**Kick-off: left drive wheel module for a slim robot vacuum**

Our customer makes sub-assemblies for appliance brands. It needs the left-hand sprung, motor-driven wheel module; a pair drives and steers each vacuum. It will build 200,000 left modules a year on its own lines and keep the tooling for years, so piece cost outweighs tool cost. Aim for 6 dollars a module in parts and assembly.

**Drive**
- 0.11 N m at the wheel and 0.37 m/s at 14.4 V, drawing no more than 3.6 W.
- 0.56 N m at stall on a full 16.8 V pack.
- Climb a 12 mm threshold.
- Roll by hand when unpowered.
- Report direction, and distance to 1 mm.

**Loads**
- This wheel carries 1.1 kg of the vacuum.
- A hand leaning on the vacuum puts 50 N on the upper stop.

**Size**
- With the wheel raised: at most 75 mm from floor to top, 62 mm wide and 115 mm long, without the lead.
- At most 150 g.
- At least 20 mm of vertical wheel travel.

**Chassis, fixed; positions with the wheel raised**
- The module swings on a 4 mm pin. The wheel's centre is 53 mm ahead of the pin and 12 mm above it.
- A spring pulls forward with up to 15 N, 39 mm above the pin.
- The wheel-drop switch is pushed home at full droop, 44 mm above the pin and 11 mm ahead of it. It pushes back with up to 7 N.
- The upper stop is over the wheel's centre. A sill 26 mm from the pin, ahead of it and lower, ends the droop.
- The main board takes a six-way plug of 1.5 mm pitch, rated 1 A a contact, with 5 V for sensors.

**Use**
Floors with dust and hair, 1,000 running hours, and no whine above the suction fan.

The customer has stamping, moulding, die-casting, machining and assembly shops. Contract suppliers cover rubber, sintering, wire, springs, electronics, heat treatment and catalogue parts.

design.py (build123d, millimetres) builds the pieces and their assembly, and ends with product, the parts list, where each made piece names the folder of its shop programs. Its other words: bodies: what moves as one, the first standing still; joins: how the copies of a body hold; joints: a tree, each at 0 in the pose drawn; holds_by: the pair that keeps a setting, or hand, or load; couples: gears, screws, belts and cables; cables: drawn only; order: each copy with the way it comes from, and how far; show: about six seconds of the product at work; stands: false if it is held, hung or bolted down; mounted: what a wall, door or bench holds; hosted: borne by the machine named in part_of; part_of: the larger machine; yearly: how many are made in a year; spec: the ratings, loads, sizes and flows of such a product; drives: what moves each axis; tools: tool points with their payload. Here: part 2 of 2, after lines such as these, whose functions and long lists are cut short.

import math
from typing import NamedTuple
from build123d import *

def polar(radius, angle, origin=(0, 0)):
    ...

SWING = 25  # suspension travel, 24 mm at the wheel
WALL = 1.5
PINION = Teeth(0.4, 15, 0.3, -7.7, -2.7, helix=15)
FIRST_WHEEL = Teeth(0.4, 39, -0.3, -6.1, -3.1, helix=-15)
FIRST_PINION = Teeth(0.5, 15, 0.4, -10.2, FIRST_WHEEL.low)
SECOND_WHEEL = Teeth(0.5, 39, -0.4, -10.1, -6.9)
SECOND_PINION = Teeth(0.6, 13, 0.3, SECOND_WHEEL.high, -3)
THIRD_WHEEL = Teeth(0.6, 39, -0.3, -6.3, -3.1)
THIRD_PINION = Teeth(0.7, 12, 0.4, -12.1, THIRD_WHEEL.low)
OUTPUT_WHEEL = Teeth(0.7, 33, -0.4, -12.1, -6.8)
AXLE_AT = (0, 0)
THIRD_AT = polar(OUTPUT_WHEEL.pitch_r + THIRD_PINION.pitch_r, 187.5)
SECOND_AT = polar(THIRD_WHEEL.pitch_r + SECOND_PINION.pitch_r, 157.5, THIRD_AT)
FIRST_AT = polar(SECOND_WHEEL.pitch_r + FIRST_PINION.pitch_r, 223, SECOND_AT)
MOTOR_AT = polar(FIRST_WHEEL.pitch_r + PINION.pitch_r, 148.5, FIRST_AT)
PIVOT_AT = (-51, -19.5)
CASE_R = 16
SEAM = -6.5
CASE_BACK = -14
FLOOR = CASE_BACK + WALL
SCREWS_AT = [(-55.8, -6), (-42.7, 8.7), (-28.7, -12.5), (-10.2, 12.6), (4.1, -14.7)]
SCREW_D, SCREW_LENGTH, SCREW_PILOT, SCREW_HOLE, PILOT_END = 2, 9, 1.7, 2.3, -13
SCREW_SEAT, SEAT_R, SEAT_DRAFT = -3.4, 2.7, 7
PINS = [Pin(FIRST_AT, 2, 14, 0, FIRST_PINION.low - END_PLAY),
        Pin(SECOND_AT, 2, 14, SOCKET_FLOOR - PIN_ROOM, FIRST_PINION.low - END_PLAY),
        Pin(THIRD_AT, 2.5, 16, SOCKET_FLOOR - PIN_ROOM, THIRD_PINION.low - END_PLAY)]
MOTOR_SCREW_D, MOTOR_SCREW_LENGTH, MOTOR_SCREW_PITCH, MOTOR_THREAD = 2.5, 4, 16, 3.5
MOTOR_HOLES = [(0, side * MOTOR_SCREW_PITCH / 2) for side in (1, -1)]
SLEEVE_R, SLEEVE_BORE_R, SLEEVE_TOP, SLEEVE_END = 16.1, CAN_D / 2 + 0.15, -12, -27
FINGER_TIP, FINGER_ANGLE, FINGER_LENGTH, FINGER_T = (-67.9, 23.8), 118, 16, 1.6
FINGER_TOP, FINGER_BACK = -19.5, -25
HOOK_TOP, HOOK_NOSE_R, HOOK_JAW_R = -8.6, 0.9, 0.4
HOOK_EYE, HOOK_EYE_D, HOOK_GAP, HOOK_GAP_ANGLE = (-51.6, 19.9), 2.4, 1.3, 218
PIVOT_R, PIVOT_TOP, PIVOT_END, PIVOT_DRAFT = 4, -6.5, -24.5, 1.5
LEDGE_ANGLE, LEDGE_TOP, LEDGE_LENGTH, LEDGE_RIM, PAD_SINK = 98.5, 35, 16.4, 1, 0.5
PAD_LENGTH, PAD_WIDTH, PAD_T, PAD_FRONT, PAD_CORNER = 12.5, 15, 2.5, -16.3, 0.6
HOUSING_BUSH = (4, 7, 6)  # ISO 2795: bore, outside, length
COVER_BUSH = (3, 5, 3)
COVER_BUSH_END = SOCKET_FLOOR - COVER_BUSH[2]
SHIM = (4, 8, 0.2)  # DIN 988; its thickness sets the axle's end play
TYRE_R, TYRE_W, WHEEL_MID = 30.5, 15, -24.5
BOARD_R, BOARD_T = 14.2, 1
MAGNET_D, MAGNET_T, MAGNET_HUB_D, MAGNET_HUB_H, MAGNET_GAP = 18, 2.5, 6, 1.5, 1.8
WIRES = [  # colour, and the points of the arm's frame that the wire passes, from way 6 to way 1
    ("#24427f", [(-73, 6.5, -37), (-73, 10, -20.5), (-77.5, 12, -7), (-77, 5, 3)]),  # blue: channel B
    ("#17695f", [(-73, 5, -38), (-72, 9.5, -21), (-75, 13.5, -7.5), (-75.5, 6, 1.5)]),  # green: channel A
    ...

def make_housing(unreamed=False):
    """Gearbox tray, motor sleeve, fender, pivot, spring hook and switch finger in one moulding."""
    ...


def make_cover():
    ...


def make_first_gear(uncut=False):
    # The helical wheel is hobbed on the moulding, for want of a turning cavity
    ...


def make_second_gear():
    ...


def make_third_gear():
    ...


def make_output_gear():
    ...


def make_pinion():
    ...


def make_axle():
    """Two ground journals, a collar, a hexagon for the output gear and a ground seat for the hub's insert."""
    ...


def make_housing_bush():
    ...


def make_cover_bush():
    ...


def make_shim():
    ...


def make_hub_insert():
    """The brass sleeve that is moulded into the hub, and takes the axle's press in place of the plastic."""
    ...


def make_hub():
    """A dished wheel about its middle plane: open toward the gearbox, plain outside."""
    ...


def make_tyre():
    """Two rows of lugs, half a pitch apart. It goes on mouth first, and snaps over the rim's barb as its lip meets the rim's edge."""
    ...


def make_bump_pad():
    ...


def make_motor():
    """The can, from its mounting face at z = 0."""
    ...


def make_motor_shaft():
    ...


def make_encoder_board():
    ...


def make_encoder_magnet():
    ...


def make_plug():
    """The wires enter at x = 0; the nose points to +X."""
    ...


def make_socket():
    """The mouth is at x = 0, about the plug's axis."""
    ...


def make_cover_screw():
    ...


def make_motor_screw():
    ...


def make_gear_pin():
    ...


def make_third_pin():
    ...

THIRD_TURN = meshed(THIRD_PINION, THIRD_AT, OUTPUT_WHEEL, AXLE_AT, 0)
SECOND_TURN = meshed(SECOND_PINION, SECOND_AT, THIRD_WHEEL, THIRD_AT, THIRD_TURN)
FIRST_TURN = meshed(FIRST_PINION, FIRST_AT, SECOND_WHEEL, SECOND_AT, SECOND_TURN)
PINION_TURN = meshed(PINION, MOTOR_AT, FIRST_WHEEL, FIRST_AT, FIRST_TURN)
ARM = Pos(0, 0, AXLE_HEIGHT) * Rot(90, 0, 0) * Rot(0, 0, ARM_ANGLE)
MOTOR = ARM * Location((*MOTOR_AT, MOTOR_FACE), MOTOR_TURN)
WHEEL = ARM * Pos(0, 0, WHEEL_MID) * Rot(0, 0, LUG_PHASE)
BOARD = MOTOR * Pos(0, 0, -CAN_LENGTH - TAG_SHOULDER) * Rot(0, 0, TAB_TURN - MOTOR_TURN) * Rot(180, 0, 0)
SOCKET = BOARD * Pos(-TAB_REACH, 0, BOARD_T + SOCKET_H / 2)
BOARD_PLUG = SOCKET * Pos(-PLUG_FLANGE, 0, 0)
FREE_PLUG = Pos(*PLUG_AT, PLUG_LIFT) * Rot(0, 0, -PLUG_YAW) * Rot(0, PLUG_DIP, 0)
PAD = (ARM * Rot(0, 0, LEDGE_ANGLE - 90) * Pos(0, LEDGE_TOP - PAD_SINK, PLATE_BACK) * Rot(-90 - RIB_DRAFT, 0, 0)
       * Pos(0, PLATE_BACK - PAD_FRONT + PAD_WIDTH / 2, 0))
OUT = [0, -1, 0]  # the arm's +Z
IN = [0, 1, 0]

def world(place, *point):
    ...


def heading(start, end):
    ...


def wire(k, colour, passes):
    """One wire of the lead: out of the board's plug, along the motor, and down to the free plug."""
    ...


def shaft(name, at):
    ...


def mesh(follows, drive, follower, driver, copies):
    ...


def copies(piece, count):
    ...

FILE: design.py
if __name__ == "__main__":
    plug, cover_screw, motor_screw, gear_pin = make_plug(), make_cover_screw(), make_motor_screw(), make_gear_pin()
    assembly = Compound(children=[
        ARM * make_housing(),  # Housing-1
        ARM * make_cover(),  # Cover-1
        *[ARM * Pos(*at, SCREW_SEAT) * cover_screw for at in SCREWS_AT],  # Cover screw
        PAD * make_bump_pad(),  # Bump pad-1
        MOTOR * make_motor(),  # Motor-1
        MOTOR * make_motor_shaft(),  # Motor shaft-1
        *[MOTOR * Pos(*at, WALL) * motor_screw for at in MOTOR_HOLES],  # Motor screw
        ARM * Location((*MOTOR_AT, 0), PINION_TURN) * make_pinion(),  # Pinion-1
        ARM * Location((*FIRST_AT, 0), FIRST_TURN) * make_first_gear(),  # First gear-1
        ARM * Location((*SECOND_AT, 0), SECOND_TURN) * make_second_gear(),  # Second gear-1
        ARM * Location((*THIRD_AT, 0), THIRD_TURN) * make_third_gear(),  # Third gear-1
        ARM * make_output_gear(),  # Output gear-1
        *[ARM * Pos(*pin.at, pin.foot) * gear_pin for pin in PINS[:2]],  # Gear pin
        ARM * Pos(*THIRD_AT, PINS[2].foot) * make_third_pin(),  # Third pin-1
        ARM * make_axle(),  # Axle-1
        ARM * Pos(0, 0, FLOOR - HOUSING_BUSH[2]) * make_housing_bush(),  # Housing bush-1
        ARM * Pos(0, 0, COVER_BUSH_END) * make_cover_bush(),  # Cover bush-1
        ARM * Pos(0, 0, FLOOR) * make_shim(),  # Shim-1
        WHEEL * make_hub_insert(),  # Hub insert-1
        WHEEL * make_hub(),  # Hub-1
        WHEEL * make_tyre(),  # Tyre-1
        BOARD * make_encoder_board(),  # Encoder board-1
        BOARD * Pos(0, 0, BOARD_T + MAGNET_GAP) * make_encoder_magnet(),  # Encoder magnet-1
        SOCKET * make_socket(),  # Socket-1
        BOARD_PLUG * plug,  # Plug-1
        FREE_PLUG * plug,  # Plug-2
    ])


# Ratings. The winding keeps the stall current on a full pack within the plugs' 1 A
PACK_VOLTS, FULL_VOLTS = 14.4, 16.8
MOTOR_OHMS, MOTOR_CONSTANT = 17, 0.015  # N m per A, and V s
IDLE_AMPS, RUN_AMPS, STALL_AMPS = 0.06, 0.25, FULL_VOLTS / MOTOR_OHMS
RATIO = (FIRST_WHEEL.count / PINION.count * SECOND_WHEEL.count / FIRST_PINION.count
         * THIRD_WHEEL.count / SECOND_PINION.count * OUTPUT_WHEEL.count / THIRD_PINION.count)
EFFICIENCY = 0.72
RUN_TORQUE, STALL_TORQUE = (round((amps - IDLE_AMPS) * MOTOR_CONSTANT * RATIO * EFFICIENCY, 2) for amps in (RUN_AMPS, STALL_AMPS))
WHEEL_SPEED = round(math.degrees((PACK_VOLTS - RUN_AMPS * MOTOR_OHMS) / MOTOR_CONSTANT / RATIO))
WHEEL_LOAD = 1.1  # kg: this wheel's share of the vacuum
SPRING_PULL, FINGER_LOAD, PAD_LOAD = 15, 7, 50  # N: the chassis' spring, its switch pushed right home, and a hand that leans on the vacuum
DROOP_STOP_X = -25  # where the tray's lower wall lands on the sill of the wheel well, which takes the spring off the finger
DROOP_LOAD = round(SPRING_PULL * (HOOK_EYE[1] - PIVOT_AT[1]) / (DROOP_STOP_X - PIVOT_AT[0]))

MOTOR_NAME = f"brushed DC motor RS-365 {PACK_VOLTS} V 2 W, {MOTOR_OHMS} ohm, {MOTOR_CONSTANT * 1000:.0f} mN m/A, double shaft"
BUSH_NAME = "plain bush ISO 2795 {}x{}x{}, sintered bronze, sized, impregnated with PAO"
UPWARD = heading(world(PAD, 0, 0, 0), world(PAD, 0, 0, 1))  # in the vacuum, with the pad against its stop
FOOTPRINT = world(ARM, *polar(-TYRE_R, LEDGE_ANGLE), WHEEL_MID)
product = {
    "name": "Left drive wheel module of a robot vacuum",
    "yearly": 200000,
    "part_of": "robot vacuum",
    "stands": False,
    "mounted": ["Housing-1", "Plug-2"],  # a pin of the vacuum's chassis holds the housing by its pivot, and the main board holds the free plug
    "pieces": {
        "Housing": {"folder": "housing", "material": "PC", "finish": "#1c1c1f plastic"},
        "Cover": {"folder": "cover", "material": "PC", "finish": "#242427 plastic"},
        "Bump pad": {"folder": "bump_pad", "material": "rubber EPDM", "finish": "black rubber"},  # self-adhesive
        "Pinion": {"folder": "pinion", "material": "brass C360", "finish": "brass"},
        "First gear": {"folder": "first_gear", "material": "acetal (POM)", "finish": "white plastic"},
        "Second gear": {"folder": "second_gear", "material": "PA6", "finish": "#eee9da plastic"},
        "Third gear": {"folder": "third_gear", "material": "acetal (POM)", "finish": "white plastic"},
        "Output gear": {"folder": "output_gear", "material": "PA6-GF30", "finish": "#eee9da plastic"},
        "Axle": {"folder": "axle", "material": "case-hardening steel 16MnCr5", "finish": "steel"},
        "Hub insert": {"folder": "hub_insert", "material": "brass C360", "finish": "brass"},
        "Hub": {"folder": "hub", "material": "ABS", "finish": "#242427 plastic"},
        "Tyre": {"folder": "tyre", "material": "rubber NR", "finish": "#38383c rubber"},  # 50 Shore A
        "Encoder board": {"folder": "encoder_board", "material": "FR4", "finish": "#1d6b40 plastic"},
        "Motor": {"bought": MOTOR_NAME, "material": "steel", "finish": "#74757a steel", "grams": 35,
                  "threads": [{"male": False, "d": MOTOR_SCREW_D, "pitch": 0.45, "from": [*at, 0], "to": [*at, -MOTOR_THREAD]} for at in MOTOR_HOLES]},
        "Motor shaft": {"bought": MOTOR_NAME, "material": "steel", "finish": "steel", "grams": 20},
        "Encoder magnet": {"bought": "encoder disc 18 x 2.5 for a 2.3 shaft, bonded ferrite, 12 poles", "material": "ferrite", "finish": "#3a3230 plastic", "grams": 2.4},
        "Socket": {"bought": "socket JST S6B-ZR-SM4A-TF, 6 ways, 1 A", "material": "PA6", "finish": "#e9e2cd plastic", "grams": 0.3},
        "Plug": {"bought": "plug JST ZHR-6 with crimp contacts, 6 ways, 1 A", "material": "PA6", "finish": "#e9e2cd plastic", "grams": 0.2},
        "Gear pin": {"bought": f"ISO2338 {PINS[0].diameter}x{PINS[0].length}"},
        "Third pin": {"bought": f"ISO2338 {PINS[2].diameter}x{PINS[2].length}"},
        "Housing bush": {"bought": BUSH_NAME.format(*HOUSING_BUSH), "material": "sintered bronze", "finish": "bronze", "grams": 1},
        "Cover bush": {"bought": BUSH_NAME.format(*COVER_BUSH), "material": "sintered bronze", "finish": "bronze", "grams": 0.25},
        "Shim": {"bought": "shim washer DIN 988 {}x{}x{}".format(*SHIM), "material": "steel", "finish": "steel", "grams": 0.06},
        "Cover screw": {"bought": f"TAPPING {SCREW_D}x{SCREW_LENGTH}", "finish": "nickel"},
        "Motor screw": {"bought": f"ISO7045 M{MOTOR_SCREW_D}x{MOTOR_SCREW_LENGTH}"},  # locked by a polyamide patch on the thread
    },
    # The pivot pin, spring, stops and wheel-drop switch are the vacuum's, and no part of the module; of its own pieces only the free plug stays with the chassis.
    "bodies": {
        "chassis": ["Plug-2"],
        "arm": ["Housing-1", "Cover-1", "Bump pad-1", "Motor-1", "Third pin-1", "Housing bush-1", "Cover bush-1", "Shim-1", "Encoder board-1",
                "Socket-1", "Plug-1", *copies("Cover screw", len(SCREWS_AT)), *copies("Motor screw", 2), *copies("Gear pin", 2)],
        "wheel": ["Axle-1", "Output gear-1", "Hub insert-1", "Hub-1", "Tyre-1"],
        "third gear": ["Third gear-1"],
        "second gear": ["Second gear-1"],
        "first gear": ["First gear-1"],
        "rotor": ["Motor shaft-1", "Pinion-1", "Encoder magnet-1"],
    },
    "joins": [
        # Pins and bushes are only lightly pressed, as polycarbonate asks: the cover shuts in the pins, and the axle's shoulders the bushes.
        ["Gear pin-1", "Housing-1", "press"], ["Gear pin-2", "Housing-1", "press"], ["Third pin-1", "Housing-1", "press"],
        ["Housing bush-1", "Housing-1", "press"], ["Cover bush-1", "Cover-1", "press"], ["Bump pad-1", "Housing-1", "glue"],
        ["Pinion-1", "Motor shaft-1", "press"], ["Encoder magnet-1", "Motor shaft-1", "press"],
        ["Hub-1", "Hub insert-1", "overmould"], ["Hub insert-1", "Axle-1", "press"],
        ["Tyre-1", "Hub-1", "press"],  # stretched over the rim and its barb
        ["Encoder board-1", "Motor-1", "solder"], ["Socket-1", "Encoder board-1", "solder"], ["Plug-1", "Socket-1", "press"],
    ],
    "joints": [
        # The vacuum's weight lifts the arm against the chassis' spring until the pad meets the well's roof, at 0; unloaded, it drops to the well's sill.
        {"name": "suspension", "type": "hinge", "on": "chassis", "moves": "arm", "at": world(ARM, *PIVOT_AT, (PIVOT_TOP + PIVOT_END) / 2),
         "axis": OUT, "range": [-SWING, 0], "hosted": True, "holds_by": "load"},
        shaft("wheel", AXLE_AT), shaft("third gear", THIRD_AT), shaft("second gear", SECOND_AT), shaft("first gear", FIRST_AT), shaft("rotor", MOTOR_AT),
    ],
    # Teeth and pins run in a PAO grease; like the bushes' oil it is free of esters, which would craze the polycarbonate
    "couples": [
        mesh("third gear", "wheel", THIRD_PINION, OUTPUT_WHEEL, ["Third gear-1", "Output gear-1"]),
        mesh("second gear", "third gear", SECOND_PINION, THIRD_WHEEL, ["Second gear-1", "Third gear-1"]),
        mesh("first gear", "second gear", FIRST_PINION, SECOND_WHEEL, ["First gear-1", "Second gear-1"]),
        mesh("rotor", "first gear", PINION, FIRST_WHEEL, ["Pinion-1", "First gear-1"]),
    ],
    "drives": [{"joint": "wheel", "by": ["Motor-1", "Motor shaft-1"], "rated": RUN_TORQUE, "peak": STALL_TORQUE, "speed": WHEEL_SPEED, "brake": False}],
    "tools": [{"on": "Tyre-1", "at": world(WHEEL, 0, 0, 0), "payload_kg": WHEEL_LOAD}],
    # Rails, both from the vacuum's main board through Plug-2:
    #   motor: H-bridge on the 14.4 V pack, 0.25 A running, 0.99 A stalled on a full pack; red and black wires, ways 1 and 2, to the motor's tags
    #   sensors: 5 V, 7 mA; yellow and black wires, ways 4 and 3, to the two Hall latches
    # Channels A and B return on the green and blue wires, ways 5 and 6, to the controller's counter.
    # The module has no brake, fuse or stop button: the vacuum's bridge shorts the motor to brake, and cuts it on a stall or a dropped wheel.
    "cables": [wire(k, colour, passes) for k, (colour, passes) in enumerate(WIRES)],
    "order": [
        {"put": ["Housing-1"]},
        {"group": "motor", "steps": [
            {"put": ["Motor-1", "Motor shaft-1"]},
            {"put": ["Pinion-1"], "from": OUT, "travel": 10},
            {"group": "board", "steps": [{"put": ["Encoder board-1"]}, {"put": ["Socket-1"], "from": IN, "travel": 8}]},
            {"put": ["@board"], "from": IN, "travel": 12},
            {"put": ["Encoder magnet-1"], "from": IN, "travel": 10}]},
        # The motor goes into the empty tray, where its screws are in the open; it seats only when the peg finds its hole.
        {"put": ["@motor"], "from": IN, "travel": 35},
        {"put": copies("Motor screw", 2), "from": OUT, "travel": 15},
        {"put": ["Housing bush-1", "Gear pin-1", "Gear pin-2", "Third pin-1"], "from": OUT, "travel": 20},
        {"group": "axle", "steps": [
            {"put": ["Axle-1"]},
            {"put": ["Output gear-1"], "from": IN, "travel": 26},
            {"put": ["Shim-1"], "from": IN, "travel": 22}]},
        {"put": ["@axle"], "from": OUT, "travel": 35},
        {"group": "wheel", "steps": [
            {"put": ["Hub insert-1"]},
            {"put": ["Hub-1"], "from": IN, "travel": 15},  # moulded round it
            {"put": ["Tyre-1"], "from": IN, "travel": 20}]},
        {"put": ["@wheel"], "from": IN, "travel": 45},  # pressed between the axle's free end and the insert, so that no plastic bears the force
        {"put": ["Second gear-1"], "from": OUT, "travel": 15},
        {"put": ["First gear-1"], "from": OUT, "travel": 15},  # its helical teeth turn the free rotor as they slide into mesh
        {"put": ["Third gear-1"], "from": OUT, "travel": 15},
        {"group": "cover", "steps": [{"put": ["Cover-1"]}, {"put": ["Cover bush-1"], "from": IN, "travel": 10}]},
        {"put": ["@cover"], "from": OUT, "travel": 15},
        {"put": copies("Cover screw", len(SCREWS_AT)), "from": OUT, "travel": 15},
        {"put": ["Bump pad-1"], "from": UPWARD, "travel": 10},
        {"put": copies("Plug", 2), "from": heading(world(SOCKET, 0, 0, 0), world(SOCKET, -1, 0, 0)), "travel": 10},  # the lead, ready crimped
    ],
    "show": [
        {"move": {"suspension": -SWING}, "seconds": 1},
        {"move": {"wheel": 360}, "seconds": 1.5, "steady": True},
        {"move": {"wheel": 720, "suspension": 0}, "seconds": 1.5, "steady": True},
        {"move": {"wheel": 360, "suspension": -SWING / 2}, "seconds": 1.2},
        {"move": {"suspension": 0}, "seconds": 0.8},
    ],
    "spec": {
        "grams": 130,
        "volts": PACK_VOLTS,
        "watts": PACK_VOLTS * RUN_AMPS,
        "loads": [
            {"joint": "wheel", "newton_metres": STALL_TORQUE},
            {"on": "Tyre-1", "newtons": round(9.81 * WHEEL_LOAD), "way": UPWARD, "at": FOOTPRINT},
            {"on": "Housing-1", "newtons": SPRING_PULL, "way": heading(world(ARM, 0, 0, 0), world(ARM, 1, 0, 0)),
             "at": world(ARM, *polar(HOOK_EYE_D / 2, 0, HOOK_EYE), (HOOK_TOP + SLEEVE_TOP) / 2)},
            {"on": "Housing-1", "newtons": FINGER_LOAD, "way": heading(world(ARM, 0, 0, 0), world(ARM, *polar(1, FINGER_ANGLE + 90), 0)),
             "at": world(ARM, *polar(-1, FINGER_ANGLE, FINGER_TIP), (FINGER_TOP + FINGER_BACK) / 2)},
            {"on": "Housing-1", "newtons": DROOP_LOAD, "way": heading(world(ARM, 0, 0, 0), world(ARM, 0, 1, 0)),
             "at": world(ARM, DROOP_STOP_X, -CASE_R, (SEAM + CASE_BACK) / 2)},
            {"on": "Bump pad-1", "newtons": PAD_LOAD, "way": [-v for v in UPWARD], "at": world(PAD, 0, 0, PAD_T)},
        ],
    },
}
